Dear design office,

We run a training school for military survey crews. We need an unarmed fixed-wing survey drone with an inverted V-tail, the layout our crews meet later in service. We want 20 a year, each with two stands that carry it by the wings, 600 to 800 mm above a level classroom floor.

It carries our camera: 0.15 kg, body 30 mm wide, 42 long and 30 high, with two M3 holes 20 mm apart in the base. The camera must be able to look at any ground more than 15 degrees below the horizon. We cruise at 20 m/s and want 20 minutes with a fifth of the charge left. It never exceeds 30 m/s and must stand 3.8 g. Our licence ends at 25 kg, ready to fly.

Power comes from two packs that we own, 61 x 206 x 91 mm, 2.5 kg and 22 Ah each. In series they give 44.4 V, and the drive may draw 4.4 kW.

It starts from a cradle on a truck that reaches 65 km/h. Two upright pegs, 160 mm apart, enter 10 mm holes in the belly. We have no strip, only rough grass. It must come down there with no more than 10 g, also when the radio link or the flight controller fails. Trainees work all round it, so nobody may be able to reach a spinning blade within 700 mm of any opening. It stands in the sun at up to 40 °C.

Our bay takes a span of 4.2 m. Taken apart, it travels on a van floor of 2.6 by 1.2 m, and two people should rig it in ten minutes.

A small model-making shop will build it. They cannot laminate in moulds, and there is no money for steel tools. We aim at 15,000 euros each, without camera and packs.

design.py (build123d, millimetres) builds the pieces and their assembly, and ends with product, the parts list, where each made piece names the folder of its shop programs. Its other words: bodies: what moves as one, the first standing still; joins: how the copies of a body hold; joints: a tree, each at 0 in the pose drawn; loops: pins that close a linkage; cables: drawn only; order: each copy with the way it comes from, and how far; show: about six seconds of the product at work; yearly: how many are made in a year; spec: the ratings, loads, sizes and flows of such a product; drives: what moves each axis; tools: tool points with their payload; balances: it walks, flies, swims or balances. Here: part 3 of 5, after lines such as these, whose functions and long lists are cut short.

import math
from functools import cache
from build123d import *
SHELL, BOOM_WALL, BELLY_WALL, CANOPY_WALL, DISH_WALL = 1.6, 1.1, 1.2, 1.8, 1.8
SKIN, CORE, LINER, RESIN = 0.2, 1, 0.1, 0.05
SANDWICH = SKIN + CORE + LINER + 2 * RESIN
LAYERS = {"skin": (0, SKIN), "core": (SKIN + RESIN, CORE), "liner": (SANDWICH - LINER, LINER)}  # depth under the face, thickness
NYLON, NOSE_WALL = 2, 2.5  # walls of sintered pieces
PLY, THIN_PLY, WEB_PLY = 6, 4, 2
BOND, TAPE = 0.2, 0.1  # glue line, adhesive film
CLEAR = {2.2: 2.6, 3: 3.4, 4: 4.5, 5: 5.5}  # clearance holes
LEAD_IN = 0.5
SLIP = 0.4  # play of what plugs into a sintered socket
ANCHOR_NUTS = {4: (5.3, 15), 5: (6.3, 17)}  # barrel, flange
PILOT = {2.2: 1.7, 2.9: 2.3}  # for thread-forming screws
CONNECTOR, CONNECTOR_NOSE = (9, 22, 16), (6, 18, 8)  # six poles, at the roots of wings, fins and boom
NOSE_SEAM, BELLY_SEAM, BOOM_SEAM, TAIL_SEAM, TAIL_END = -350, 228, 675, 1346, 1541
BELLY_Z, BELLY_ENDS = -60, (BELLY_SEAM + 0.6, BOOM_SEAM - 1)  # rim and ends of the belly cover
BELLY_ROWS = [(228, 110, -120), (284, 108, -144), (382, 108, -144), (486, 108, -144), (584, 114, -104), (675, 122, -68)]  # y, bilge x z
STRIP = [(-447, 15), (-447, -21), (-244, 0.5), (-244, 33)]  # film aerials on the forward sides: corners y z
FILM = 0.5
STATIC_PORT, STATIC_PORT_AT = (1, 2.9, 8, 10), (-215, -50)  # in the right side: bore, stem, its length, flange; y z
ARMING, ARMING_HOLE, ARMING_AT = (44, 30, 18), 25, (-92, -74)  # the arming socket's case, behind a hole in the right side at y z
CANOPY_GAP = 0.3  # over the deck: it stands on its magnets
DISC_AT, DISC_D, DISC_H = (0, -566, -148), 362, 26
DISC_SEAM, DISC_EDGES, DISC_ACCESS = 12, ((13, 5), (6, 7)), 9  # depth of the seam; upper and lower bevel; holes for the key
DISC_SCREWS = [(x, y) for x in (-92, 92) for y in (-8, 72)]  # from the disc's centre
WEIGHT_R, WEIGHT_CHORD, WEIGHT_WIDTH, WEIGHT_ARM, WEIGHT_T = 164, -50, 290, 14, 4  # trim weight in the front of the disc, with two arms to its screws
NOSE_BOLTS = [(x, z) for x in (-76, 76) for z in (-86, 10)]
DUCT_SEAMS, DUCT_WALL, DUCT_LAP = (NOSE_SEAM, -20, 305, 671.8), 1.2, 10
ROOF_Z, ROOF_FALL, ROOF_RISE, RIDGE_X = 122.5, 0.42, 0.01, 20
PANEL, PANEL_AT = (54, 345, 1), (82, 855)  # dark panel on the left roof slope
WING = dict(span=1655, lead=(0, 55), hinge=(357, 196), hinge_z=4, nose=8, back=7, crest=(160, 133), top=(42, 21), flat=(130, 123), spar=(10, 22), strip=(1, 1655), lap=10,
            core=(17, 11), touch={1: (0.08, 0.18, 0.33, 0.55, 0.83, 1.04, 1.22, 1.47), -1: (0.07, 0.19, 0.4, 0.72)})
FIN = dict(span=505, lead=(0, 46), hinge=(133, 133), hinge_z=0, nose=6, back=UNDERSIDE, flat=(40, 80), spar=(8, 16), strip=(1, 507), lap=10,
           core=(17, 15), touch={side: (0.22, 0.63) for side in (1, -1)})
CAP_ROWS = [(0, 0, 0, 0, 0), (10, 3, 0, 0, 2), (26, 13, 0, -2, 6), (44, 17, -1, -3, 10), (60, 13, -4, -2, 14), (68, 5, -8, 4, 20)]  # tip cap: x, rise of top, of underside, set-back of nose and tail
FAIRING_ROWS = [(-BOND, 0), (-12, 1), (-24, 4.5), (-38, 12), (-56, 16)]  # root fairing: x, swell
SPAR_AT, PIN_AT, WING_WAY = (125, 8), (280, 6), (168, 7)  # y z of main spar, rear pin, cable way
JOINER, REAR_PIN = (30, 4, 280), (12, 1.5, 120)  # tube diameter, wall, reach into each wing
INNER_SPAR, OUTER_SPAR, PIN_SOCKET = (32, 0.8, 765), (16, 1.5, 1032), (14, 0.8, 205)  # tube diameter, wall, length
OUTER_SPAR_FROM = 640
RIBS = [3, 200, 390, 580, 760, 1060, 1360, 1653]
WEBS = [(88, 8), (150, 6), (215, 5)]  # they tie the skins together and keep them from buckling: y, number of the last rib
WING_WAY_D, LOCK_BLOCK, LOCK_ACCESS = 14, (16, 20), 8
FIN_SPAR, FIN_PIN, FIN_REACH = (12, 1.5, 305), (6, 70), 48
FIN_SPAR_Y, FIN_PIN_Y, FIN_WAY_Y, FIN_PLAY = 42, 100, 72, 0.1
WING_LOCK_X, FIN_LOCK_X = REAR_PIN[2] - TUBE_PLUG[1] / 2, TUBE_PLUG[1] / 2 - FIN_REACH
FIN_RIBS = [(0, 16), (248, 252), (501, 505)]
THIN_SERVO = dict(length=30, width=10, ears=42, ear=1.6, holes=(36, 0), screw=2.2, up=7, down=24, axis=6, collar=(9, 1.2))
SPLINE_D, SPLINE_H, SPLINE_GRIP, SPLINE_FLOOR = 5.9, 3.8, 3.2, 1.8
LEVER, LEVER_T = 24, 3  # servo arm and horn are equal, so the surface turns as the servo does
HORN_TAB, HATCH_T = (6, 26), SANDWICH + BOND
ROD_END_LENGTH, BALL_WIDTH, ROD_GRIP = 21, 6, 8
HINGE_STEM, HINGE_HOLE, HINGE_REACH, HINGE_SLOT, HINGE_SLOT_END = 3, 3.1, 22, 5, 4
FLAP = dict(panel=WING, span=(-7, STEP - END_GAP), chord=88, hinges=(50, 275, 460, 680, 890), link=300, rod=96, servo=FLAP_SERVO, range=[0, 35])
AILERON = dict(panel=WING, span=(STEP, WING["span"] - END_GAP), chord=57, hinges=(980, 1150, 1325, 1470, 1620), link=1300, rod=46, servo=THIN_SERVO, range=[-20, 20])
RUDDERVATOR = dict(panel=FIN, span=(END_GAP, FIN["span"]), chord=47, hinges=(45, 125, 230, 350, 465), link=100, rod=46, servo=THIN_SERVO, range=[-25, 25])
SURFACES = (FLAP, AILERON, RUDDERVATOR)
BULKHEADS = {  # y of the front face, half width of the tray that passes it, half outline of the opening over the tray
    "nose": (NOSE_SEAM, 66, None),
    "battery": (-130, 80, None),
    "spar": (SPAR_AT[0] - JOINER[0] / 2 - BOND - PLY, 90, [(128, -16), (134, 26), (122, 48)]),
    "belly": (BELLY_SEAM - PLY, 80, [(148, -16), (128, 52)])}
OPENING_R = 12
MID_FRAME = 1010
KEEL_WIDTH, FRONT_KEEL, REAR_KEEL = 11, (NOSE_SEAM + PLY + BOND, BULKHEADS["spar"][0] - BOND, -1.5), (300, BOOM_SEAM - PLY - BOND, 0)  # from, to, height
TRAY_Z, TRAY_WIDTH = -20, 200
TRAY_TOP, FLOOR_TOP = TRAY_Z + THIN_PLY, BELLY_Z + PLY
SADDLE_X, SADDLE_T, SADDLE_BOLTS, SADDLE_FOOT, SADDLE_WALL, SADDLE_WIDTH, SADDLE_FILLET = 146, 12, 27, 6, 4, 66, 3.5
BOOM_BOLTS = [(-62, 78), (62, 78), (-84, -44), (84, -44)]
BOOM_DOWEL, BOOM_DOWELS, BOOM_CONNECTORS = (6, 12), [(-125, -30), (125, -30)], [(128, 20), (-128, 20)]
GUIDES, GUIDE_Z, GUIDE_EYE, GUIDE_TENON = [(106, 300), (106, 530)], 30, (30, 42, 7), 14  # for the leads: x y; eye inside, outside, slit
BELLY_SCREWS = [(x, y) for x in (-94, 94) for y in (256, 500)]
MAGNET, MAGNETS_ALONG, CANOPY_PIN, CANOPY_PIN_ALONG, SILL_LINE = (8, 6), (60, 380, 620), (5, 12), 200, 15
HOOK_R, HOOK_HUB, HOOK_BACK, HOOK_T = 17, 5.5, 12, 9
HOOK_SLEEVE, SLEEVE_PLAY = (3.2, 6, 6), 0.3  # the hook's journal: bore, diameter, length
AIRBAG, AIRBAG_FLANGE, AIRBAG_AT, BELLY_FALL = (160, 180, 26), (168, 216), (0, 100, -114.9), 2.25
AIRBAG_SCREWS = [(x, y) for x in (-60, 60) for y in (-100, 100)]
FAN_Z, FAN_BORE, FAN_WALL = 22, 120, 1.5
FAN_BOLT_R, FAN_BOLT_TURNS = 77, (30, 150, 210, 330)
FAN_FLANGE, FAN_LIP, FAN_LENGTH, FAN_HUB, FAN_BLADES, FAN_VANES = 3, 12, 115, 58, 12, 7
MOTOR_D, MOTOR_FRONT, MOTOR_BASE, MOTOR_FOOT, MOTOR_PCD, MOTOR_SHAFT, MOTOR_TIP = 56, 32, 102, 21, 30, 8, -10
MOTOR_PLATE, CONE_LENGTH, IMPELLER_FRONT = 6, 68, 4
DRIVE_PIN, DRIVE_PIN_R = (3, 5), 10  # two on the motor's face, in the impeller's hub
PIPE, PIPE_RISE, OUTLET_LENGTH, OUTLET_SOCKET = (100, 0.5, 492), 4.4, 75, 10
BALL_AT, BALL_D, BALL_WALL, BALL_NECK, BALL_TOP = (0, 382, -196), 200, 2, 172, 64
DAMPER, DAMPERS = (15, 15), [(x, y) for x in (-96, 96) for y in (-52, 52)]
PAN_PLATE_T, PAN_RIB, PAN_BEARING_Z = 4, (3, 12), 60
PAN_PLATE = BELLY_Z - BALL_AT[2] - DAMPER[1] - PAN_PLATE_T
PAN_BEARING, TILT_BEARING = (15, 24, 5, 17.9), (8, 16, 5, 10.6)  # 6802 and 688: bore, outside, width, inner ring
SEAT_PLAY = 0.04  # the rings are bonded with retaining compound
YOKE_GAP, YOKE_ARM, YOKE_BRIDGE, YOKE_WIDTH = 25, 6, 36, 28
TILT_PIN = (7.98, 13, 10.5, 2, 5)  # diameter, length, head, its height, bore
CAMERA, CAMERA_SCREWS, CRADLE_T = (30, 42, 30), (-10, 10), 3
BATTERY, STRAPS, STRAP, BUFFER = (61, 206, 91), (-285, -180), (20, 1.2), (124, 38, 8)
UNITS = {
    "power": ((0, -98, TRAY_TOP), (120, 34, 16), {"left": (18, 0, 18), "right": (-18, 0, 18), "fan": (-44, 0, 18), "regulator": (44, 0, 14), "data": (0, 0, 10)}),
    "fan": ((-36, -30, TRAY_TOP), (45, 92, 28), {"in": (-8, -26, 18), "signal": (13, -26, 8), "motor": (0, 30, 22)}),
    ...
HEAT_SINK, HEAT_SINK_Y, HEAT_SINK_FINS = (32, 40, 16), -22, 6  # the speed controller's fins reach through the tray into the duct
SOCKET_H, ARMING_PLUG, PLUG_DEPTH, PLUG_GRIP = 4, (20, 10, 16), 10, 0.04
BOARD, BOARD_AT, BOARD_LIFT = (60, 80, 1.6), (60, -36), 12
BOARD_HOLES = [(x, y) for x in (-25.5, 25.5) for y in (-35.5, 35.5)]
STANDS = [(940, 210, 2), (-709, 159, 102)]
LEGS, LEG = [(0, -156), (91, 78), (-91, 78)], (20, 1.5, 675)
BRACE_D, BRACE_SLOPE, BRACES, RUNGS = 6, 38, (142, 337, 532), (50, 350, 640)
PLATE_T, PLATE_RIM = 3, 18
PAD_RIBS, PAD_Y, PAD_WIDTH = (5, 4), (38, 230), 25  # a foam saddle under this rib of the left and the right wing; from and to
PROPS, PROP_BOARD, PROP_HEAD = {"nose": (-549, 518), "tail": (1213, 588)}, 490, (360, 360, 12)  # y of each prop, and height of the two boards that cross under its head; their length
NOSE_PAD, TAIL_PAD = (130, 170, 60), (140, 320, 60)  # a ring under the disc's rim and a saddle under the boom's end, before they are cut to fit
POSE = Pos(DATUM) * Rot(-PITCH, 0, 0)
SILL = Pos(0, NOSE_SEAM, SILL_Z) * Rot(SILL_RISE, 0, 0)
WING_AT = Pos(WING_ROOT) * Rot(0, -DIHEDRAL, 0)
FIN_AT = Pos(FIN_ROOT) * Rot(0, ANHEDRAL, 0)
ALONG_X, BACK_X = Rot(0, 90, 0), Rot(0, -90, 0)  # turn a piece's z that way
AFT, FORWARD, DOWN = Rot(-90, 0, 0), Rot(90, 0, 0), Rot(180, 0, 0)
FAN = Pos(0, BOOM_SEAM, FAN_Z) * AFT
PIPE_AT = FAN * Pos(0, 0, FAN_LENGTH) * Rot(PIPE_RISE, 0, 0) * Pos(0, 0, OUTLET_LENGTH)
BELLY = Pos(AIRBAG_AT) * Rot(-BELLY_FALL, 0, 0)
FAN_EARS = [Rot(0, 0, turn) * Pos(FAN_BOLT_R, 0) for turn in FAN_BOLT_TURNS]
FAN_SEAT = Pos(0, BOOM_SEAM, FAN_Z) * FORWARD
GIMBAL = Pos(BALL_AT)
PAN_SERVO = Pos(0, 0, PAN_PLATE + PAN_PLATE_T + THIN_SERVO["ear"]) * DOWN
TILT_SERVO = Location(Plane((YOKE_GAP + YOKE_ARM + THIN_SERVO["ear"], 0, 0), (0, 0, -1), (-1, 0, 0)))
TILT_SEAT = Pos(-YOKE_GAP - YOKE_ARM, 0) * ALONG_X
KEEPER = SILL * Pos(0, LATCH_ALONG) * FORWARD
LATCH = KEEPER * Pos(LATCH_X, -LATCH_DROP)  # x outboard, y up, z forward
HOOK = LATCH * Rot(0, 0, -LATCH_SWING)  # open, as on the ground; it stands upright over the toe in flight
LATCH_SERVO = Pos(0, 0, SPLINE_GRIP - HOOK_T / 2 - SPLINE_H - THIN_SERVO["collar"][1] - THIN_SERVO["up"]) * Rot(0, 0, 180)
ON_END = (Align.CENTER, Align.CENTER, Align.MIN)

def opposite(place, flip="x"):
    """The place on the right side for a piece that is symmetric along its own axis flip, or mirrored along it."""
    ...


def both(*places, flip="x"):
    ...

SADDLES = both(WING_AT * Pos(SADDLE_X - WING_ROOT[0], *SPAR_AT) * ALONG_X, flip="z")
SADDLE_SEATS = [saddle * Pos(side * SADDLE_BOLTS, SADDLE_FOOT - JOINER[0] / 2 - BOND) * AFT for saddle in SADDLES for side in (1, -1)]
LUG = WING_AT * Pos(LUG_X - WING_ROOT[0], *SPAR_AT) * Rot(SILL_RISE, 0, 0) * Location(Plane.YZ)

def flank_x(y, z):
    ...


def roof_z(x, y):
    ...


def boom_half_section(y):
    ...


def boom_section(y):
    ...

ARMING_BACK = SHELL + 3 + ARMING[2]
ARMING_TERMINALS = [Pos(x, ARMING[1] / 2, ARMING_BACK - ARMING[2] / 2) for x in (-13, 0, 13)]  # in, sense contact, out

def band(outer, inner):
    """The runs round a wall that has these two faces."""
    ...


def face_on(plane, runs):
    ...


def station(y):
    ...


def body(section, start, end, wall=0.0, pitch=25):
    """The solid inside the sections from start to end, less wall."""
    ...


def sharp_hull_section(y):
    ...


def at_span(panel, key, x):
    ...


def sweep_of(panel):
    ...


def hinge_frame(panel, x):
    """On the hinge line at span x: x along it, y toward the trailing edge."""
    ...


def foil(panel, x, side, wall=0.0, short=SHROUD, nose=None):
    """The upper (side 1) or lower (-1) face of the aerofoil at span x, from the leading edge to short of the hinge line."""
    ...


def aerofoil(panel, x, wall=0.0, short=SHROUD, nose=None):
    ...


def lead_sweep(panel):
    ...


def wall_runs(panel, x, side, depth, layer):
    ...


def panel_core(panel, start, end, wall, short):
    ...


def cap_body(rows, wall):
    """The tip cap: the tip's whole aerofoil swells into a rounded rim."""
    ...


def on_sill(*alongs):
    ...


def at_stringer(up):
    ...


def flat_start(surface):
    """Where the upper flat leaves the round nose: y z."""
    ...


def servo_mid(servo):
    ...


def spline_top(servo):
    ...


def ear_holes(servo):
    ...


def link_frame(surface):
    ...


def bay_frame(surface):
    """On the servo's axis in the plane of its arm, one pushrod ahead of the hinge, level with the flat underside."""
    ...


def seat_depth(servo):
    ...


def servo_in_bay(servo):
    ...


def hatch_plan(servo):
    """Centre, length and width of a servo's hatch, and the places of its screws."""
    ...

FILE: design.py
def hatch_window(surface):
    """The opening for the hatch, as it is routed in the lower skin."""
    centre, long, wide, _ = hatch_plan(surface["servo"])
    middle = (bay_frame(surface) * Pos(*centre, -seat_depth(surface["servo"]) - 1)).position
    with BuildSketch() as window:
        with Locations((middle.X, middle.Y)):
            RectangleRounded(long + 1, wide + 1, 4.5, rotation=-sweep_of(surface["panel"]))
    return window.sketch


def lock_window():
    with BuildSketch() as window:
        with Locations((WING_LOCK_X, PIN_AT[0])):
            Circle(LOCK_ACCESS / 2)
    return window.sketch


def skin_windows(panel, side):
    if side > 0:
        return []
    return [hatch_window(surface) for surface in SURFACES if surface["panel"] is panel] + [lock_window()] * (panel is WING)


@cache
def make_layer(name, side, layer):
    """The skin, core or liner of the upper (side 1) or lower (-1) wall of a wing or fin."""
    panel, (depth, thickness) = {"wing": WING, "fin": FIN}[name], LAYERS[layer]
    windows = skin_windows(panel, side)
    with BuildPart() as sheet:
        loft([face_on(Plane.YZ.offset(x), band(*[wall_runs(panel, x, side, under, layer) for under in (depth, depth + thickness)])) for x in (0, panel["span"])], ruled=True)
        for window in windows:
            extrude(window, 30, dir=(0, 0, -1), mode=Mode.SUBTRACT)
    return sheet.part


def make_servo_frame(servo):
    centre, long, wide, screws = hatch_plan(servo)
    with BuildPart() as frame:
        with BuildSketch():
            RectangleRounded(long + 12, wide + 8, 6)
            RectangleRounded(long - 18, wide - 3, 1, mode=Mode.SUBTRACT)
        extrude(amount=NYLON)
        with Locations(*[(x - centre[0], y - centre[1]) for x, y in screws]):
            Cylinder(3.2, 6, align=ON_END)
            Hole(PILOT[2.2] / 2)
    return frame.part


def make_servo_hatch(servo):
    centre, long, wide, screws = hatch_plan(servo)
    seat, ears = -seat_depth(servo), Plane(servo_in_bay(servo))
    with BuildPart() as hatch:
        with BuildSketch(Plane.XY.offset(seat)):
            with Locations(centre):
                RectangleRounded(long, wide, 4)
            with Locations(*screws):
                Circle(CLEAR[2.2] / 2, mode=Mode.SUBTRACT)
            with Locations((-LEVER_T / 2, -1)):
                RectangleRounded(LEVER_T + 1.6, servo["width"] + 10, 1, mode=Mode.SUBTRACT)  # the arm swings in it
        extrude(amount=-HATCH_T)
        with BuildSketch(ears):  # lugs for the servo's ears
            with Locations((servo_mid(servo), seat)):
                Rectangle(servo["ears"] + 1, servo["holes"][1] / 2 + 3.5 - seat, align=(Align.CENTER, Align.MIN))
                Rectangle(servo["length"] + 0.6, 60, mode=Mode.SUBTRACT)
            with Locations(*ear_holes(servo)):
                Circle(PILOT[servo["screw"]] / 2, mode=Mode.SUBTRACT)
        extrude(amount=-8)
    return hatch.part


@cache
def make_root_fairing():
    back = WING_AT.inverse()
    short = WING["nose"] + 2
    holes = [(SPAR_AT, JOINER[0] + BOND), (PIN_AT, REAR_PIN[0] + BOND)]
    with BuildPart() as pockets:
        extrude(face_on(Plane.YZ, aerofoil(WING, 0, 4, short + 6, 8)), 40, dir=(-1, 0, 0))
        add(back * body(sharp_hull_section, NOSE_SEAM, BOOM_SEAM, -BOND - NYLON), mode=Mode.SUBTRACT)
        for centre, d in (*holes, (WING_WAY, CONNECTOR[1])):
            with Locations(Pos(0, *centre) * ALONG_X):
                Cylinder(d / 2 + 3, 100, mode=Mode.SUBTRACT)
                Box(100, 5, 100, mode=Mode.SUBTRACT)
    with BuildPart() as fairing:
        loft([face_on(Plane.YZ.offset(x), aerofoil(WING, 0, -swell, short, -swell / 2)) for x, swell in FAIRING_ROWS])
        add(back * body(sharp_hull_section, NOSE_SEAM, BOOM_SEAM, -BOND), mode=Mode.SUBTRACT)
        add(pockets.part, mode=Mode.SUBTRACT)
        for centre, d in holes:
            with Locations(Pos(0, *centre) * ALONG_X):
                Cylinder(d / 2, 120, mode=Mode.SUBTRACT)
        with Locations((0, *WING_WAY)):
            Box(120, CONNECTOR[1] + BOND, CONNECTOR[0] + BOND, mode=Mode.SUBTRACT)
    return fairing.part


@cache
def make_tip_cap():
    with BuildPart() as cap:
        add(cap_body(CAP_ROWS, 0))
        add(cap_body([(NYLON, *CAP_ROWS[0][1:]), *CAP_ROWS[1:-1]], NYLON), mode=Mode.SUBTRACT)
        with Locations(Pos(0, *SPAR_AT) * ALONG_X):
            Cylinder(OUTER_SPAR[0] / 2 + BOND / 2, 40, mode=Mode.SUBTRACT)
        with Locations(Pos(0, SPAR_AT[0] - 32, SPAR_AT[1] - 2) * ALONG_X):
            Cylinder(5, 10, mode=Mode.SUBTRACT)  # lets the powder out
    return cap.part


def make_fin_rib(number):
    start, end = FIN_RIBS[number - 1]
    holes = [(FIN_SPAR_Y, FIN_SPAR[0] + BOND)] * (number < 3) + [(FIN_PIN_Y, FIN_PIN[0] + BOND), (FIN_SPAR_Y / 2, 13)] * (number == 1) + [(FIN_WAY_Y, 11), (FIN_PIN_Y, 9)] * (number == 2)
    with BuildPart() as rib:
        add(panel_core(FIN, start, end, SANDWICH + BOND, FIN["spar"][1] + BOND / 2))
        for y, d in holes:
            with Locations(Pos(start, y) * ALONG_X):
                Cylinder(d / 2, 60, mode=Mode.SUBTRACT)
        if number == 1:
            with Locations((0, FIN_WAY_Y)):
                Box(60, CONNECTOR[1] + BOND, CONNECTOR[0] + BOND, mode=Mode.SUBTRACT)
        if number == 2:
            split(bisect_by=station(at_span(FIN, "lead", end) + FIN["lap"] + 0.5), keep=Keep.BOTTOM)
    return rib.part



def fan_flange(rim, ear):
    with BuildSketch() as flange:
        Circle(FAN_BORE / 2 + rim)
        for turn in FAN_BOLT_TURNS[:2]:
            SlotCenterToCenter(2 * FAN_BOLT_R, ear, rotation=turn)
    return flange.sketch


def make_fan_outlet():
    """Leads from the fan, which draws forward out of its socket, up into the tail pipe."""
    r, socket, pipe = FAN_BORE / 2, FAN_BORE / 2 + FAN_WALL + SLIP / 2, FAN.inverse() * PIPE_AT
    with BuildPart() as outlet:
        with Locations((0, 0, FAN_LENGTH - OUTLET_SOCKET)):
            Cylinder(socket + NYLON, OUTLET_SOCKET + NYLON, align=ON_END)
        with Locations(pipe * Pos(0, 0, -NYLON)):
            Cylinder(PIPE[0] / 2 + NYLON, OUTLET_SOCKET + NYLON, align=ON_END)
        for grow, mode in ((DUCT_WALL, Mode.ADD), (0, Mode.SUBTRACT)):
            with BuildSketch(Plane.XY.offset(FAN_LENGTH)):
                Circle(r + grow)
            with BuildSketch(Plane(pipe)):
                Circle(PIPE[0] / 2 - PIPE[1] + grow)
            loft(mode=mode)
        with Locations((0, 0, FAN_LENGTH - OUTLET_SOCKET)):
            Cylinder(socket, OUTLET_SOCKET + BOND, align=ON_END, mode=Mode.SUBTRACT)
            Cone(socket + 1, socket, 1, align=ON_END, mode=Mode.SUBTRACT)
        with Locations(pipe * Pos(0, 0, -BOND)):
            Cylinder((PIPE[0] + BOND) / 2, 2 * OUTLET_SOCKET, align=ON_END, mode=Mode.SUBTRACT)
    return outlet.part

def make_pan_housing():
    bore, outside, width, _ = PAN_BEARING
    reach, splay = math.hypot(*DAMPERS[-1]), math.degrees(math.atan2(*DAMPERS[-1][::-1]))
    with BuildPart() as housing:
        with BuildSketch(Plane.XY.offset(PAN_PLATE)):
            Circle(32)
            for turn in (splay, -splay):
                SlotCenterToCenter(2 * reach, 16, rotation=turn)
            with Locations(*DAMPERS):
                Circle(CLEAR[4] / 2, mode=Mode.SUBTRACT)
        extrude(amount=PAN_PLATE_T)
        for turn in (splay, -splay):
            with BuildSketch(Plane.XZ.rotated((0, 0, turn))):
                Polygon((reach - 10, PAN_PLATE), (10 - reach, PAN_PLATE), (0, PAN_PLATE - PAN_RIB[1]), align=None)
            extrude(amount=PAN_RIB[0] / 2, both=True)
        with Locations((0, 0, PAN_BEARING_Z)):
            Cylinder(outside / 2 + 3, PAN_PLATE - PAN_BEARING_Z, align=ON_END)
            Cylinder(outside / 2 - 1, PAN_PLATE - PAN_BEARING_Z, align=ON_END, mode=Mode.SUBTRACT)
            Cylinder((outside + SEAT_PLAY) / 2, width, align=ON_END, mode=Mode.SUBTRACT)
            Cone(outside / 2 + LEAD_IN, outside / 2, LEAD_IN, align=ON_END, mode=Mode.SUBTRACT)
        with Locations(*[PAN_SERVO * Pos(*p, THIN_SERVO["ear"]) for p in ear_holes(THIN_SERVO)]):
            Cylinder(2.4, PAN_PLATE_T + 2, align=ON_END)  # bosses for the servo's screws
        add(PAN_SERVO * servo_cutout(), mode=Mode.SUBTRACT)
    return housing.part


@cache
def servo_cutout():
    """Window and pilot holes for a thin servo whose head passes through a wall."""
    with BuildPart() as cutout:
        with BuildSketch():
            with Locations((servo_mid(THIN_SERVO), 0)):
                Rectangle(THIN_SERVO["length"] + 0.6, THIN_SERVO["width"] + 0.6)
            with Locations(*ear_holes(THIN_SERVO)):
                Circle(PILOT[2.2] / 2)
        extrude(amount=THIN_SERVO["up"] + 1)
    return cutout.part


@cache
def spline_socket():
    """Seat for a thin servo's spline, and the hole for its screw. Epoxy cast round the waxed spline gives it teeth, which are not drawn"""
    with BuildPart() as socket:
        with Locations((0, 0, spline_top(THIN_SERVO) - SPLINE_GRIP)):
            Cylinder((SPLINE_D + BOND) / 2, SPLINE_GRIP, align=ON_END)
            Cylinder(CLEAR[3] / 2, SPLINE_GRIP + SPLINE_FLOOR + 1, align=ON_END)
    return socket.part


def make_yoke():
    bore, _, width, ring = PAN_BEARING
    tip = PAN_SERVO.position.Z - spline_top(THIN_SERVO)
    with BuildPart() as yoke:
        with BuildSketch(Plane.YZ):
            Circle(YOKE_WIDTH / 2)
            Rectangle(YOKE_WIDTH, YOKE_BRIDGE + YOKE_ARM, align=(Align.CENTER, Align.MIN))
        extrude(amount=YOKE_GAP + YOKE_ARM, both=True)
        Box(2 * YOKE_GAP, 60, 2 * YOKE_BRIDGE, mode=Mode.SUBTRACT)
        fillet(yoke.edges().filter_by(Axis.Y).filter_by_position(Axis.Z, YOKE_BRIDGE - 1, 60), 4)
        with BuildSketch(Plane.XZ):  # shaft with a shoulder and a seat for the bearing
            Polygon((0, YOKE_BRIDGE), (ring / 2, YOKE_BRIDGE), (ring / 2, PAN_BEARING_Z), ((bore - SEAT_PLAY) / 2, PAN_BEARING_Z), ((bore - SEAT_PLAY) / 2, PAN_BEARING_Z + width + 1),
                    (bore / 2 - 1, PAN_BEARING_Z + width + 3), (bore / 2 - 1, tip + SPLINE_GRIP), (0, tip + SPLINE_GRIP), align=None)
        revolve(axis=Axis.Z)
        Cylinder(4, tip - SPLINE_FLOOR, align=ON_END, mode=Mode.SUBTRACT)
        add(PAN_SERVO * spline_socket(), mode=Mode.SUBTRACT)
        add(TILT_SERVO * servo_cutout(), mode=Mode.SUBTRACT)
        with Locations(TILT_SEAT):
            Cylinder((TILT_BEARING[1] + SEAT_PLAY) / 2, TILT_BEARING[2], align=ON_END, mode=Mode.SUBTRACT)
            Cylinder(TILT_BEARING[1] / 2 - 1, YOKE_ARM + 1, align=ON_END, mode=Mode.SUBTRACT)
            Cone(TILT_BEARING[1] / 2 + LEAD_IN, TILT_BEARING[1] / 2, LEAD_IN, align=ON_END, mode=Mode.SUBTRACT)
    return yoke.part


def make_cradle():
    tip, floor = TILT_SERVO.position.X - spline_top(THIN_SERVO), -CAMERA[2] / 2
    with BuildPart() as cradle:
        with BuildSketch(Plane.YZ):
            Circle(YOKE_WIDTH / 2)
            Rectangle(YOKE_WIDTH, CRADLE_T - floor, align=(Align.CENTER, Align.MAX))
        extrude(amount=tip + SPLINE_GRIP, both=True)
        with Locations(TILT_SEAT * Pos(0, 0, TILT_BEARING[2])):
            Cylinder(TILT_BEARING[3] / 2, 5, align=ON_END)  # bears on the inner ring
            Cylinder(TILT_BEARING[0] / 2 + 0.05, 12, align=ON_END, mode=Mode.SUBTRACT)
        Box(2 * (tip - SPLINE_FLOOR), 60, CAMERA[2], mode=Mode.SUBTRACT)
        add(TILT_SERVO * spline_socket(), mode=Mode.SUBTRACT)
        with Locations(*[(0, y, floor) for y in CAMERA_SCREWS]):
            Hole(CLEAR[3] / 2, CRADLE_T + 1)
    return cradle.part


def make_tilt_pin():
    """Hollow, for the camera's lead."""
    d, length, head, head_h, bore = TILT_PIN
    with BuildPart() as pin:
        with BuildSketch(Plane.XZ):
            Polygon((bore / 2, -head_h), (head / 2, -head_h), (head / 2, 0), (d / 2, 0), (d / 2, length - LEAD_IN), (d / 2 - LEAD_IN, length), (bore / 2, length), align=None)
        revolve(axis=Axis.Z)
    return pin.part


def make_servo_board():
    with BuildPart() as board:
        with BuildSketch():
            Rectangle(*BOARD[:2])
            with Locations(*BOARD_HOLES):
                Circle(1.6, mode=Mode.SUBTRACT)
        extrude(amount=BOARD[2])
    return board.part


# ======== Stands

def make_brace():
    gap = math.dist(LEGS[0], LEGS[1]) - LEG[0]
    with BuildPart() as brace:
        Cylinder(BRACE_D / 2, 2 * gap, rotation=(0, 90, 0))
        Box(gap, 50, 600, rotation=(0, BRACE_SLOPE, 0), mode=Mode.INTERSECT)
    return brace.part


def make_rung():
    with BuildPart() as rung:
        Cylinder(BRACE_D / 2, math.dist(LEGS[1], LEGS[2]) - LEG[0], rotation=(0, 90, 0))
    return rung.part


def make_stand_plate():
    with BuildPart() as plate:
        with BuildSketch():
            Polygon(*LEGS, align=None)
            offset(amount=PLATE_RIM)
        extrude(amount=PLATE_T)
    return plate.part


def pad_x(rib):
    return (WING_AT * Pos(RIBS[rib - 1], 0)).position.X


def make_pad(rib):
    """A saddle cut to the wing's underside, with a lip ahead of the leading edge: x aft, y up from the stand's plate."""
    flat = lambda p: (p.Y, p.Z - LEG[2] - PLATE_T)
    x, (front, rear) = RIBS[rib - 1], PAD_Y
    runs = [[flat((POSE * WING_AT * Pos(x, y, z)).position) for y, z in run] for run in foil(WING, x, -1)]
    (_, lip), (tail, _) = nose, end = runs[0][0], runs[-1][-1]
    corners = [end, (tail, 0), (front, 0), (front, lip), nose]
    with BuildPart() as pad:
        extrude(face_on(Plane.XY, [*runs, *zip(corners, corners[1:])]), PAD_WIDTH / 2, both=True)
        split(bisect_by=Plane.YZ.offset(rear), keep=Keep.BOTTOM)
    return pad.part


def make_prop_board(height):
    """Half-lapped with a second one, which stands upside down."""
    with BuildPart() as board:
        with BuildSketch():
            Rectangle(PROP_BOARD, height)
            with Locations((0, height / 2)):
                Rectangle(PLY + BOND, height + BOND, mode=Mode.SUBTRACT)
        extrude(amount=PLY / 2, both=True)
    return board.part


def make_nose_prop_pad():
    """A ring cut to the underside of the disc, which it carries near the rim."""
    inner, outer, high = NOSE_PAD
    with BuildPart() as pad:
        Cylinder(outer, high, align=ON_END)
        Hole(inner)
        split(bisect_by=Plane(on_prop("nose", PROP_HEAD[2]).inverse() * DISC * Pos(0, 0, -DISC_H)), keep=Keep.BOTTOM)
    return pad.part


def make_tail_prop_pad():
    """A saddle cut to the boom's keel, which reaches aft under the joint with the tail block."""
    with BuildPart() as pad:
        Box(*TAIL_PAD, align=ON_END)
        add(on_prop("tail", PROP_HEAD[2]).inverse() * body(boom_section, MID_FRAME - 50, TAIL_END, -BOND, 60), mode=Mode.SUBTRACT)
    return pad.part


# ======== Bought parts

def make_screw(d, length, head_d, head_h, key, round_off):
    with BuildPart() as screw:
        Cylinder(head_d / 2, head_h, align=ON_END)
        fillet(screw.edges().sort_by(Axis.Z)[-1], round_off)
        with Locations(DOWN):
            Cylinder(d / 2, length, align=ON_END)
        chamfer(screw.edges().sort_by(Axis.Z)[0], 0.12 * d)
        with BuildSketch(Plane.XY.offset(head_h)):
            RegularPolygon(key / 2, 6, major_radius=False)
        extrude(amount=-0.55 * head_h, mode=Mode.SUBTRACT)
    return screw.part


def make_cap_screw(d, length):
    head, key = {3: (5.5, 2.5), 4: (7, 3), 5: (8.5, 4)}[d]
    return make_screw(d, length, head, d, key, 0.1 * d)


def make_button_screw(d, length):
    return make_screw(d, length, 1.9 * d, 0.55 * d, {3: 2, 4: 2.5}[d], 0.45 * d)


def make_tapping_screw(d, length):
    head, high = 1.9 * d, 0.83 * d
    with BuildPart() as screw:
        with BuildSketch(Plane.XZ):
            Polygon((0, high), (0, -length), (0.1 * d, -length), (d / 2, 0.8 * d - length), (d / 2, 0), (head / 2, 0), (head / 2, 0.58 * high), (head / 3, high), align=None)
        revolve(axis=Axis.Z)
        with Locations(Pos(0, 0, high), Pos(0, 0, high) * Rot(0, 0, 90)):
            Box(d, 0.25 * d, high, mode=Mode.SUBTRACT)
    return screw.part


def make_nut(d, flats, high, collar=0.0):
    with BuildPart() as nut:
        with BuildSketch():
            RegularPolygon(flats / 2, 6, major_radius=False)
        extrude(amount=high)
        if collar:
            Cylinder(0.46 * flats, high + collar, align=ON_END)
        Hole(d / 2)
    return nut.part


def make_standoff():
    with BuildPart() as standoff:
        Cylinder(3.245, BOARD_LIFT, align=ON_END)
        chamfer(standoff.edges().filter_by(GeomType.CIRCLE), 0.44)
        with BuildSketch():
            RegularPolygon(5.5 / 2, 6, major_radius=False, rotation=30)
        extrude(amount=BOARD_LIFT, mode=Mode.INTERSECT)
        Hole(1.5)
    return standoff.part


def make_ring(bore, outside, high, z=0.0):
    """Washers, inserts and the rings of bearings."""
    with BuildPart() as ring:
        with Locations((0, 0, z)):
            Cylinder(outside / 2, high, align=ON_END)
        Hole(bore / 2)
    return ring.part


def make_pin(d, length, z=0.0):
    """Dowels, magnets and threaded rods."""
    with BuildPart() as pin:
        with Locations((0, 0, z)):
            Cylinder(d / 2, length, align=ON_END)
        chamfer(pin.edges().filter_by(GeomType.CIRCLE), 0.3)
    return pin.part


def make_pushrod(surface):
    length = surface["rod"] - 2 * (ROD_END_LENGTH - ROD_GRIP)
    return make_pin(3, length, -length)


def make_anchor_nut(d):
    barrel, flange = ANCHOR_NUTS[d]
    with BuildPart() as nut:
        Cylinder(flange / 2, 1.1, align=ON_END)
        with Locations(DOWN):
            Cylinder(barrel / 2, PLY - 0.4, align=ON_END)
        with PolarLocations((flange + barrel) / 4, 6):
            Hole(1)
        Hole(d / 2)
    return nut.part


def make_servo_case(servo):
    with BuildPart() as case:
        with BuildSketch(Plane.XY.offset(-servo["down"])):
            with Locations((servo_mid(servo), 0)):
                RectangleRounded(servo["length"], servo["width"], 1)
        extrude(amount=servo["down"] + servo["up"])
        with BuildSketch():
            with Locations((servo_mid(servo), 0)):
                RectangleRounded(servo["ears"], servo["width"], 1.5)
            with Locations(*ear_holes(servo)):
                Circle(servo["screw"] / 2 + 0.15, mode=Mode.SUBTRACT)
        extrude(amount=servo["ear"])
        with Locations((0, 0, servo["up"])):
            Cylinder(servo["collar"][0] / 2, servo["collar"][1], align=ON_END)
        with Locations((0, 0, spline_top(servo) - SPLINE_H)):
            Hole(SPLINE_D / 2 + 0.03, 5)
    return case.part


def make_servo_output(servo):
    with BuildPart() as output:
        with Locations(Pos(0, 0, spline_top(servo)) * DOWN):
            Cylinder(SPLINE_D / 2, SPLINE_H + 5, align=ON_END)
            Cylinder(1.5, 5.5, align=ON_END, mode=Mode.SUBTRACT)
            with PolarLocations(SPLINE_D / 2, 25):
                Box(0.6, 0.3, SPLINE_H - 0.4, align=ON_END, mode=Mode.SUBTRACT)
    return output.part


def make_servo_arm():
    with BuildPart() as arm:
        with BuildSketch():
            with Locations((0, -LEVER / 2)):
                SlotCenterToCenter(LEVER, 7, rotation=90)
        extrude(amount=-LEVER_T)
        with Locations(DOWN):
            Cylinder(4.4, SPLINE_FLOOR + SPLINE_GRIP, align=ON_END)
        with Locations(Pos(0, 0, -SPLINE_FLOOR) * DOWN):  # the socket's 25 teeth are left undrawn
            Cylinder(SPLINE_D / 2 + 0.01, SPLINE_GRIP, align=ON_END, mode=Mode.SUBTRACT)
        Hole(1.6)
        with Locations((0, -LEVER)):
            Hole(1.5)
    return arm.part


def make_rod_end():
    with BuildPart() as end:
        Cylinder(6, 4.5, rotation=(90, 0, 0))
        fillet(end.edges().filter_by(GeomType.CIRCLE), 0.6)
        with BuildSketch(Plane.XY.offset(-ROD_END_LENGTH)):
            RegularPolygon(3.5, 6, major_radius=False)
        extrude(amount=3)
        with Locations((0, 0, -ROD_END_LENGTH)):
            Cone(3, 2.1, ROD_END_LENGTH - 5, align=ON_END)
            Cylinder(1.5, ROD_GRIP + 2, align=ON_END, mode=Mode.SUBTRACT)
        Sphere(4, rotation=(90, 0, 0), mode=Mode.SUBTRACT)
    return end.part


def make_rod_end_ball():
    with BuildPart() as ball:
        Sphere(3.97, rotation=(90, 0, 0))
        Box(10, BALL_WIDTH, 10, mode=Mode.INTERSECT)
        Cylinder(1.52, 10, rotation=(90, 0, 0), mode=Mode.SUBTRACT)
    return ball.part


def make_hinge_tongue():
    with BuildPart() as tongue:
        Cylinder(2, 1.4, rotation=(0, 90, 0))
        Box(1.4, 4, 2.4, align=(Align.CENTER, Align.MAX, Align.CENTER))
        with Locations(Pos(0, -3) * FORWARD):
            Cylinder(HINGE_STEM / 2, HINGE_REACH - 3, align=ON_END)
        Cylinder(0.63, 2, rotation=(0, 90, 0), mode=Mode.SUBTRACT)
    return tongue.part


def make_hinge_fork():
    with BuildPart() as fork:
        Cylinder(2, 4, rotation=(0, 90, 0))
        with Locations(AFT):
            Cylinder(HINGE_STEM / 2, HINGE_REACH, align=ON_END)
        Box(1.5, 4.4, 6, mode=Mode.SUBTRACT)
        Cylinder(0.6, 4, rotation=(0, 90, 0))
    return fork.part


def make_fan_housing():
    """Shroud with lip and flange, stator vanes, motor plate and tail cone."""
    r, hub = FAN_BORE / 2, FAN_HUB / 2
    outline, pilot = fan_flange(7, 12), MOTOR_SHAFT + 0.02
    with BuildPart() as housing:
        with BuildSketch():
            add(outline)
            with Locations(*FAN_EARS):
                Circle(CLEAR[4] / 2, mode=Mode.SUBTRACT)
        extrude(amount=-FAN_FLANGE)
        with Locations((0, 0, -FAN_LIP)):
            Cylinder(r + FAN_WALL, FAN_LIP + FAN_LENGTH, align=ON_END)
        Hole(r)
        with BuildSketch(Plane.XY.offset(FAN_LENGTH)):
            with PolarLocations((r + hub) / 2 + 0.2, FAN_VANES):
                Rectangle(r - hub + 1.2, FAN_WALL)
        extrude(amount=-45)
        with BuildSketch(Plane.XZ):
            Polygon((pilot, MOTOR_BASE), (hub, MOTOR_BASE), (hub, FAN_LENGTH), (8, FAN_LENGTH + CONE_LENGTH), (7, FAN_LENGTH + CONE_LENGTH), (hub - 1, FAN_LENGTH),
                    (hub - 1, MOTOR_BASE + MOTOR_PLATE), (pilot, MOTOR_BASE + MOTOR_PLATE), align=None)
        revolve(axis=Axis.Z)
        with Locations((0, 0, FAN_LENGTH + CONE_LENGTH)):  # the key reaches the motor's screws through the cone
            with PolarLocations(MOTOR_PCD / 2, 4, 45):
                CounterBoreHole(CLEAR[4] / 2, 4, FAN_LENGTH + CONE_LENGTH - MOTOR_BASE - MOTOR_PLATE)
        with BuildSketch(Plane.YZ.offset(-r)):  # for the motor's three leads, which a grommet seals
            with Locations((0, MOTOR_BASE - MOTOR_FOOT / 2)):
                SlotOverall(MOTOR_FOOT + 1, 9, rotation=90)
        extrude(amount=3, both=True, mode=Mode.SUBTRACT)
    return housing.part


def make_motor_stator():
    with BuildPart() as stator:
        with Locations(Pos(0, 0, MOTOR_BASE) * DOWN):
            Cylinder(MOTOR_D / 2 - 1, MOTOR_FOOT, align=ON_END)
            Cylinder(MOTOR_D / 2 - 3.3, MOTOR_BASE - MOTOR_FRONT - 4.1, align=ON_END)
            with PolarLocations(MOTOR_PCD / 2, 4, 45):
                Cylinder(2, 7.5, align=ON_END, mode=Mode.SUBTRACT)
        with Locations((0, 0, MOTOR_BASE)):
            Cylinder(MOTOR_SHAFT, 2, align=ON_END)
        Hole(MOTOR_SHAFT / 2 + 0.02, MOTOR_BASE + 4)
    return stator.part


def make_motor_bell():
    with BuildPart() as bell:
        with Locations((0, 0, MOTOR_FRONT)):
            Cylinder(MOTOR_D / 2, MOTOR_BASE - MOTOR_FOOT - MOTOR_FRONT - 1, align=ON_END)
        with Locations((0, 0, MOTOR_FRONT + 4)):
            Cylinder(MOTOR_D / 2 - 3, MOTOR_BASE, align=ON_END, mode=Mode.SUBTRACT)
        with Locations((0, 0, MOTOR_TIP)):
            Cylinder(MOTOR_SHAFT / 2, MOTOR_BASE - MOTOR_TIP, align=ON_END)
        with Locations(Pos(0, 0, MOTOR_FRONT) * DOWN):
            with PolarLocations(DRIVE_PIN_R, 2):
                Cylinder(DRIVE_PIN[0] / 2, DRIVE_PIN[1], align=ON_END)
    return bell.part


def make_impeller():
    """Blows aft as it turns anticlockwise, seen from the front, so that its drag tightens the right-hand nut."""
    middle = (IMPELLER_FRONT + MOTOR_FRONT) / 2
    with BuildPart() as blade:
        for r, pitch, chord in ((FAN_HUB / 2 - 3, 55, 24), (FAN_BORE / 2, 32, 28)):
            with BuildSketch(Plane.YZ.offset(r)):
                with Locations((0, middle)):
                    Rectangle(chord, 1.6, rotation=pitch)
        loft()
        Cylinder(FAN_BORE / 2 - 0.6, 100, rotation=(0, 0, 180), mode=Mode.INTERSECT)
    with BuildPart() as impeller:
        with Locations((0, 0, IMPELLER_FRONT)):
            Cylinder(FAN_HUB / 2, MOTOR_FRONT - IMPELLER_FRONT, align=ON_END)
        fillet(impeller.edges().sort_by(Axis.Z)[0], 2)
        with PolarLocations(0, FAN_BLADES):
            add(blade.part)
        Hole(MOTOR_SHAFT / 2 + 0.02)
        with Locations((0, 0, MOTOR_FRONT)):
            with PolarLocations(DRIVE_PIN_R, 2):
                Hole(DRIVE_PIN[0] / 2 + 0.05, DRIVE_PIN[1] + 1)
    return impeller.part


def make_ball():
    with BuildPart() as ball:
        for wall, mode in ((0, Mode.ADD), (BALL_WALL, Mode.SUBTRACT)):
            Sphere(BALL_D / 2 - wall, mode=mode)
            Cylinder(BALL_NECK / 2 - wall, BALL_D, align=ON_END, mode=mode)
        split(bisect_by=Plane.XY.offset(BALL_TOP), keep=Keep.BOTTOM)
    return ball.part


def make_camera():
    with BuildPart() as camera:
        Box(*CAMERA)
        fillet(camera.edges().filter_by(Axis.Y), 3)
        with Locations(Pos(0, -CAMERA[1] / 2) * FORWARD):
            Cylinder(12, 14, align=ON_END)
            with Locations((0, 0, 12)):
                Cone(7, 10, 2, align=ON_END, mode=Mode.SUBTRACT)
        with Locations(*[(0, y, -CAMERA[2] / 2) for y in CAMERA_SCREWS]):
            Cylinder(1.5, 5, align=ON_END, mode=Mode.SUBTRACT)
    return camera.part


def make_damper():
    d, high = DAMPER
    with BuildPart() as damper:
        Cylinder(d / 2, high, align=ON_END)
        with Locations((0, 0, high / 2)):
            Torus(d / 2 + 5, 6.5, mode=Mode.SUBTRACT)
        with Locations((0, 0, 0), (0, 0, high)):
            Cylinder(2, 10, mode=Mode.SUBTRACT)
    return damper.part


def make_case(size, corner=3):
    with BuildPart() as case:
        Box(*size, align=ON_END)
        fillet(case.edges().filter_by(Axis.Z), corner)
    return case.part


def make_unit(name):
    """A cased electronic unit with keyed sockets on its top."""
    _, size, sockets = UNITS[name]
    with BuildPart() as unit:
        add(make_case(size))
        for x, y, wide in sockets.values():
            with Locations((x, y, size[2])):
                Box(wide + 2, min(wide, 8) + 2, SOCKET_H, align=ON_END)
                Box(wide, min(wide, 8), SOCKET_H, align=ON_END, mode=Mode.SUBTRACT)
                Box(1.5, 6, SOCKET_H, align=(Align.CENTER, Align.MIN, Align.MIN), mode=Mode.SUBTRACT)
        if name == "fan":
            with Locations(Pos(0, HEAT_SINK_Y) * DOWN):
                with GridLocations((HEAT_SINK[0] - 1) / (HEAT_SINK_FINS - 1), 0, HEAT_SINK_FINS, 1):
                    Box(1, *HEAT_SINK[1:], align=ON_END)
    return unit.part


def make_arming_socket():
    """Its boss lies flush in the skin; z points inward."""
    with BuildPart() as socket:
        Cylinder((ARMING_HOLE - BOND) / 2, ARMING_BACK, align=ON_END)
        with Locations((0, 0, SHELL + 0.3)):
            Cylinder(ARMING[1] / 2 - 0.5, 5, align=ON_END)
        with Locations((0, 0, ARMING_BACK - ARMING[2])):
            add(make_case(ARMING))
        with Locations(*[terminal * AFT for terminal in ARMING_TERMINALS]):
            Cylinder(5, SOCKET_H, align=ON_END)
            Cylinder(4, SOCKET_H, align=ON_END, mode=Mode.SUBTRACT)
        Box(*ARMING_PLUG[:2], PLUG_DEPTH, align=ON_END, mode=Mode.SUBTRACT)
    return socket.part


def make_airbag():
    with BuildPart() as pack:
        add(make_case(AIRBAG, OPENING_R))
        add(make_case((*AIRBAG_FLANGE, SHELL + BOND / 2), OPENING_R))
        with Locations(*AIRBAG_SCREWS):
            Hole(CLEAR[4] / 2)
    return pack.part


def make_root_plug():
    with BuildPart() as plug:
        Box(*CONNECTOR, align=ON_END)
        with Locations(DOWN):
            Box(*CONNECTOR_NOSE, align=ON_END)
        chamfer(plug.edges().group_by(Axis.Z)[0], 1)
    return plug.part


def make_root_socket():
    with BuildPart() as socket:
        with Locations(DOWN * Pos(0, 0, BOND)):
            Box(*CONNECTOR, align=ON_END)
            Box(*[size + BOND for size in CONNECTOR_NOSE], align=ON_END, mode=Mode.SUBTRACT)
    return socket.part


def make_static_port():
    bore, stem, length, flange = STATIC_PORT
    with BuildPart() as port:
        with Locations((0, 0, -TAPE - FILM)):
            Cylinder(flange / 2, FILM, align=ON_END)
            Cylinder(stem / 2, TAPE + FILM + length, align=ON_END)
        Hole(bore / 2)
    return port.part


def make_arming_plug():
    with BuildPart() as plug:
        Box(ARMING_PLUG[0] + PLUG_GRIP, ARMING_PLUG[1] + PLUG_GRIP, ARMING_PLUG[2], align=ON_END)
        with Locations(Pos(0, 0, ARMING_PLUG[2]) * AFT):
            Torus(6, 2.5)
    return plug.part


def make_strap(wide, over_tray):
    high = over_tray + THIN_PLY
    with BuildPart() as strap:
        with BuildSketch(Plane.XZ):
            with Locations((0, high / 2)):
                RectangleRounded(wide + 2 * STRAP[1], high + 2 * STRAP[1], STRAP[1])
                Rectangle(wide, high, mode=Mode.SUBTRACT)
        extrude(amount=STRAP[0] / 2, both=True)
    return strap.part


def make_strip_aerial():
    """Adhesive film, folded over the chine."""
    with BuildPart() as strip:
        for y in (STRIP[0][0] - 5, STRIP[-1][0] + 5):
            with BuildSketch(station(y)):
                Polygon(*[(flank_x(y, z) + TAPE + FILM, z) for z in (-40, 0, 40)], *[(flank_x(y, z) + TAPE, z) for z in (40, 0, -40)], align=None)
        loft(ruled=True)
        with BuildSketch(Plane.YZ):
            Polygon(*STRIP, align=None)
        extrude(amount=200, mode=Mode.INTERSECT)
    return strip.part


# ======== Places of all copies, in the aircraft's frame

def root_of(surface):
    return WING_AT if surface["panel"] is WING else FIN_AT


def at_bay(surface):
    return root_of(surface) * bay_frame(surface)


def at_servo(surface):
    return at_bay(surface) * servo_in_bay(surface["servo"])


def at_horn(surface):
    return root_of(surface) * link_frame(surface)


def at_arm(surface):
    """The servo's arm hangs parallel to the horn."""
    return Location(at_bay(surface).position, at_horn(surface).orientation)


def at_rod_ends(surface):
    """On the two balls, at the arm and at the horn: y through the ball, z away from the rod."""
    a, b = ((frame * Pos(BALL_WIDTH / 2, 0, -LEVER)).position for frame in (at_arm(surface), at_horn(surface)))
    return [Location(Plane(p, Plane(at_horn(surface)).x_dir.cross(p - q), p - q)) for p, q in ((a, b), (b, a))]


def at_hinges(surface):
    return [root_of(surface) * hinge_frame(surface["panel"], 0) * Pos(x, 0) for x in surface["hinges"]]


def at_surface_skins(surface, side):
    """On the upper (side 1) or lower (-1) flat, left and right."""
    y, z = flat_start(surface)
    on_flat = Rot(-side * math.degrees(math.atan2(y, z)), 0, 0) * Pos(0, -y, side * (surface["panel"]["nose"] + RESIN + SKIN / 2))
    return both(root_of(surface) * hinge_frame(surface["panel"], 0) * on_flat, flip="z")


def at_frame(y, thickness=PLY):
    return Location(station(y + thickness))


def at_longeron(up):
    """Inside the boom's keel (up 1) or its ridge (-1)."""
    front = BOOM_SEAM + PLY + 1
    a, b = (Vector(0, y, boom_half_section(y)[min(up, 0)][1] + up * (BOOM_WALL + BOND / 2)) for y in (front, TAIL_SEAM))
    return Location(Plane(a, (-up, 0, 0), b - a))


def on_stands(*places):
    return [POSE.inverse() * Pos(x, y) * Rot(0, 0, turn) * place for x, y, turn in STANDS for place in places]


def on_prop(name, over=0.0):
    """In the middle of a prop, so far over its boards."""
    y, height = PROPS[name]
    return POSE.inverse() * Pos(0, y, height + over)


def at_prop_boards(name):
    """Under the diagonals of the head, the second upside down."""
    middle = on_prop(name, -PROPS[name][1] / 2)
    return [middle * Rot(0, 0, 45) * FORWARD, middle * Rot(0, 0, -45) * AFT]


def at_brace(leg, level):
    a, b = Vector(LEGS[0]), Vector(leg)
    return Pos((a + b) / 2 + (0, 0, BRACES[level])) * Rot(0, 0, math.degrees(math.atan2(b.Y - a.Y, b.X - a.X)) + 180 * level) * Rot(0, -BRACE_SLOPE, 0)


HERE, SIDEWAYS = Location(), Location(Plane.YZ)
THIN = (AILERON, RUDDERVATOR)
GIMBAL_SERVOS = [GIMBAL * PAN_SERVO, GIMBAL * TILT_SERVO]
FLAP_SERVOS, THIN_SERVOS = both(at_servo(FLAP), flip="y"), both(*map(at_servo, THIN), flip="y") + GIMBAL_SERVOS
LATCH_SERVOS = both(LATCH * LATCH_SERVO, flip="y")
ROD_ENDS = [end for s in SURFACES for end in at_rod_ends(s)]
HINGES = both(*[hinge for s in SURFACES for hinge in at_hinges(s)])
BOARD_POSTS = [Pos(BOARD_AT[0] + x, BOARD_AT[1] + y, TRAY_TOP) for x, y in BOARD_HOLES]
DAMPER_FEET = [Pos(x, BALL_AT[1] + y, BELLY_Z) * DOWN for x, y in DAMPERS]
DISC = Pos(DISC_AT)
ROOF = Plane((PANEL_AT[0], PANEL_AT[1], roof_z(*PANEL_AT)), (1, 0, -ROOF_FALL), (ROOF_FALL, -ROOF_RISE, 1))
WASHER = {4: 0.8, 5: 1, 8: 1.6}  # thickness

PLACES = {
    # Stands
    "Stand leg": on_stands(*map(Pos, LEGS)),
    "Stand brace": on_stands(*[at_brace(leg, k) for leg in LEGS[1:] for k in range(len(BRACES))]),
    "Stand rung": on_stands(*[Pos(0, LEGS[1][1], z) for z in RUNGS]),
    "Stand plate": on_stands(Pos(0, 0, LEG[2])),
    "Left pad": [POSE.inverse() * Pos(pad_x(PAD_RIBS[0]), 0, LEG[2] + PLATE_T) * SIDEWAYS],
    "Right pad": [POSE.inverse() * Pos(-pad_x(PAD_RIBS[1]), 0, LEG[2] + PLATE_T) * SIDEWAYS],
    "Nose prop board": at_prop_boards("nose"),
    "Tail prop board": at_prop_boards("tail"),
    "Prop head": [on_prop("nose"), on_prop("tail")],
    "Nose prop pad": [on_prop("nose", PROP_HEAD[2])],
    "Tail prop pad": [on_prop("tail", PROP_HEAD[2])],
    # Centre fuselage
    "Upper shell": [HERE],
    "Lower shell": [HERE],
    "Nose bulkhead": [at_frame(BULKHEADS["nose"][0])],
    "Battery bulkhead": [at_frame(BULKHEADS["battery"][0])],
    "Spar bulkhead": [at_frame(BULKHEADS["spar"][0])],
    "Belly bulkhead": [at_frame(BULKHEADS["belly"][0])],
    "Rear bulkhead": [at_frame(BOOM_SEAM - PLY)],
    "Front keel strip": both(Pos(0, 0, FRONT_KEEL[2]), flip="z"),
    "Rear keel strip": both(HERE, flip="z"),
    "Sill frame": [SILL * Pos(0, 0, -SHELL - BOND / 2 - THIN_PLY)],
    "Tray": [Pos(0, 0, TRAY_Z)],
    "Floor": [Pos(0, 0, BELLY_Z)],
    "Cable guide": [Pos(side * x, 0, GUIDE_Z) * at_frame(y, THIN_PLY) for x, y in GUIDES for side in (1, -1)],
    "Front duct": [HERE],
    "Middle duct": [HERE],
    "Rear duct": [HERE],
    "Wing joiner": [Pos(0, SPAR_AT[0])],
    "Rear joiner": [Pos(0, PIN_AT[0])],
    "Joiner saddle": SADDLES,
    "Bridle lug": both(LUG, flip="z"),
    "Saddle bolt": SADDLE_SEATS,
    "Saddle washer": [p * DOWN * Pos(0, 0, SADDLE_FOOT + PLY) for p in SADDLE_SEATS],
    "Saddle nut": [p * DOWN * Pos(0, 0, SADDLE_FOOT + PLY + WASHER[4]) for p in SADDLE_SEATS],
    "Left root fairing": [WING_AT],
    "Right root fairing": [opposite(WING_AT)],
    "Left side pod": [HERE],
    "Right side pod": [HERE],
    "Airbag frame": [BELLY * Pos(0, 0, SHELL + BOND / 2)],
    "Airbag anchor nut": [BELLY * Pos(*p, SHELL + BOND / 2 + PLY) for p in AIRBAG_SCREWS],
    "Airbag": [BELLY],
    "Airbag screw": [BELLY * Pos(p) * DOWN for p in AIRBAG_SCREWS],
    # Canopy
    "Canopy": [SILL * Pos(0, 0, CANOPY_GAP)],
    "Canopy frame": [SILL * Pos(0, 0, CANOPY_GAP)],
    "Canopy grip": [SILL * Pos(0, 0, CANOPY_GAP)],
    "Canopy magnet": [SILL * Pos(*p) for p in on_sill(*MAGNETS_ALONG)],
    "Sill magnet": [SILL * Pos(*p, -MAGNET[1]) for p in on_sill(*MAGNETS_ALONG)],
    "Canopy pin": [SILL * Pos(*p, THIN_PLY - CANOPY_PIN[1]) for p in on_sill(CANOPY_PIN_ALONG)],
    "Canopy keeper": [KEEPER],
    "Left latch frame": [LATCH],
    "Right latch frame": [opposite(LATCH)],
    "Left latch hook": [HOOK],
    "Right latch hook": [opposite(HOOK)],
    "Hook sleeve": both(LATCH * Pos(0, 0, HOOK_T / 2)),
    "Hook screw": both(LATCH * Pos(0, 0, HOOK_T / 2 + HOOK_SLEEVE[2])),
    "Latch servo case": LATCH_SERVOS,
    "Latch servo output": LATCH_SERVOS,
    "Latch servo screw": [s * Pos(p) * DOWN for s in LATCH_SERVOS for p in ear_holes(THIN_SERVO)],
    "Front canopy": [HERE],
    # Nose
    "Nose": [HERE],
    "Inlet duct": [HERE],
    "Nose insert": [Pos(x, NOSE_SEAM, z) * AFT for x, z in NOSE_BOLTS] + [DISC * Pos(p) * DOWN for p in DISC_SCREWS],
    "Nose washer": [Pos(x, NOSE_SEAM + PLY, z) * AFT for x, z in NOSE_BOLTS],
    "Nose screw": [Pos(x, NOSE_SEAM + PLY + WASHER[4], z) * AFT for x, z in NOSE_BOLTS],
    "Upper dish": [DISC],
    "Balance weight": [DISC * Pos(0, 0, -DISH_WALL - WEIGHT_T)],
    "Disc screw": [DISC * Pos(*p, -DISH_WALL - WEIGHT_T) * DOWN for p in DISC_SCREWS],
    "Disc ring": [DISC * Pos(0, 0, -DISC_SEAM)],
    "Lower dish": [DISC],
    # Belly cover and camera
    "Belly cover": [HERE],
    "Belly frame": [Pos(0, 0, BELLY_Z - THIN_PLY)],
    "Dome ring": [Pos(0, BALL_AT[1], BELLY_ROWS[2][2] + BELLY_WALL + BOND)],
    "Camera dome": [GIMBAL],
    "Belly anchor nut": [Pos(*p, FLOOR_TOP) for p in BELLY_SCREWS],
    "Belly screw": [Pos(*p, BELLY_Z - THIN_PLY) * DOWN for p in BELLY_SCREWS],
    "Damper": DAMPER_FEET,

    "Damper foot screw": [p * DOWN * Pos(0, 0, PLY) for p in DAMPER_FEET],
    "Damper head screw": [p * Pos(0, 0, DAMPER[1] + PAN_PLATE_T) for p in DAMPER_FEET],
    "Pan housing": [GIMBAL],
    "Pan bearing outer ring": [GIMBAL * Pos(0, 0, PAN_BEARING_Z)],
    "Pan bearing inner ring": [GIMBAL * Pos(0, 0, PAN_BEARING_Z)],
    "Camera yoke": [GIMBAL],
    "Tilt bearing outer ring": [GIMBAL * TILT_SEAT],
    "Tilt bearing inner ring": [GIMBAL * TILT_SEAT],
    "Tilt pin": [GIMBAL * TILT_SEAT],
    "Camera cradle": [GIMBAL],
    "Camera": [GIMBAL],
    "Camera screw": [GIMBAL * Pos(0, y, -CAMERA[2] / 2 - CRADLE_T) * DOWN for y in CAMERA_SCREWS],
    # Tail boom and fan
    "Left boom half": [HERE],
    "Right boom half": [HERE],
    "Fan frame": [at_frame(BOOM_SEAM)],
    "Boom frame": [at_frame(MID_FRAME, THIN_PLY)],
    "Longeron": [at_longeron(1), at_longeron(-1)],
    "Stringer": both(at_stringer(1), at_stringer(-1)),
    "Tail block": [HERE],
    "Top panel": [Location(ROOF.offset(BOND))],
    "Boom anchor nut": [Pos(x, BOOM_SEAM + PLY, z) * AFT for x, z in BOOM_BOLTS],
    "Boom washer": [Pos(x, BOOM_SEAM - PLY, z) * FORWARD for x, z in BOOM_BOLTS],
    "Boom bolt": [Pos(x, BOOM_SEAM - PLY - WASHER[5], z) * FORWARD for x, z in BOOM_BOLTS],
    "Boom dowel": [Pos(x, BOOM_SEAM + PLY, z) * FORWARD for x, z in BOOM_DOWELS],
    "Fan housing": [FAN],
    "Fan outlet": [FAN],
    "Fan bolt": [FAN_SEAT * p * Pos(0, 0, FAN_FLANGE) for p in FAN_EARS],
    "Fan anchor nut": [FAN_SEAT * p * DOWN * Pos(0, 0, PLY) for p in FAN_EARS],
    "Motor stator": [FAN],
    "Motor bell": [FAN],
    "Impeller": [FAN],
    "Impeller washer": [FAN * Pos(0, 0, IMPELLER_FRONT) * DOWN],
    "Impeller nut": [FAN * Pos(0, 0, IMPELLER_FRONT - WASHER[8]) * DOWN],
    "Motor screw": [FAN * Rot(0, 0, 45 + 90 * k) * Pos(MOTOR_PCD / 2, 0, MOTOR_BASE + MOTOR_PLATE) for k in range(4)],
    "Tail pipe": [PIPE_AT],
    # Wings
    "Left upper wing skin": [WING_AT],
    "Left upper wing core": [WING_AT],
    "Left upper wing liner": [WING_AT],
    "Right upper wing skin": [opposite(WING_AT)],
    "Right upper wing core": [opposite(WING_AT)],
    "Right upper wing liner": [opposite(WING_AT)],
    "Left lower wing skin": [WING_AT],
    "Left lower wing core": [WING_AT],
    "Left lower wing liner": [WING_AT],
    "Right lower wing skin": [opposite(WING_AT)],
    "Right lower wing core": [opposite(WING_AT)],
    "Right lower wing liner": [opposite(WING_AT)],
    "Wing rib 1": both(WING_AT * Pos(RIBS[0], 0) * SIDEWAYS, flip="z"),
    "Wing rib 2": both(WING_AT * Pos(RIBS[1], 0) * SIDEWAYS, flip="z"),
    "Wing rib 3": both(WING_AT * Pos(RIBS[2], 0) * SIDEWAYS, flip="z"),
    "Wing rib 4": both(WING_AT * Pos(RIBS[3], 0) * SIDEWAYS, flip="z"),
    "Wing rib 5": both(WING_AT * Pos(RIBS[4], 0) * SIDEWAYS, flip="z"),
    "Wing rib 6": both(WING_AT * Pos(RIBS[5], 0) * SIDEWAYS, flip="z"),
    "Wing rib 7": both(WING_AT * Pos(RIBS[6], 0) * SIDEWAYS, flip="z"),
    "Wing rib 8": both(WING_AT * Pos(RIBS[7], 0) * SIDEWAYS, flip="z"),
    "Wing web 1": both(WING_AT * Pos(0, WEBS[0][0]) * FORWARD, flip="z"),
    "Wing web 2": both(WING_AT * Pos(0, WEBS[1][0]) * FORWARD, flip="z"),
    "Wing web 3": both(WING_AT * Pos(0, WEBS[2][0]) * FORWARD, flip="z"),
    "Left nose strip": [WING_AT * Rot(0, 0, lead_sweep(WING))],
    "Right nose strip": [opposite(WING_AT * Rot(0, 0, lead_sweep(WING)))],
    "Inner spar": both(WING_AT * Pos(0, *SPAR_AT) * ALONG_X),
    "Outer spar": both(WING_AT * Pos(OUTER_SPAR_FROM, *SPAR_AT) * ALONG_X),
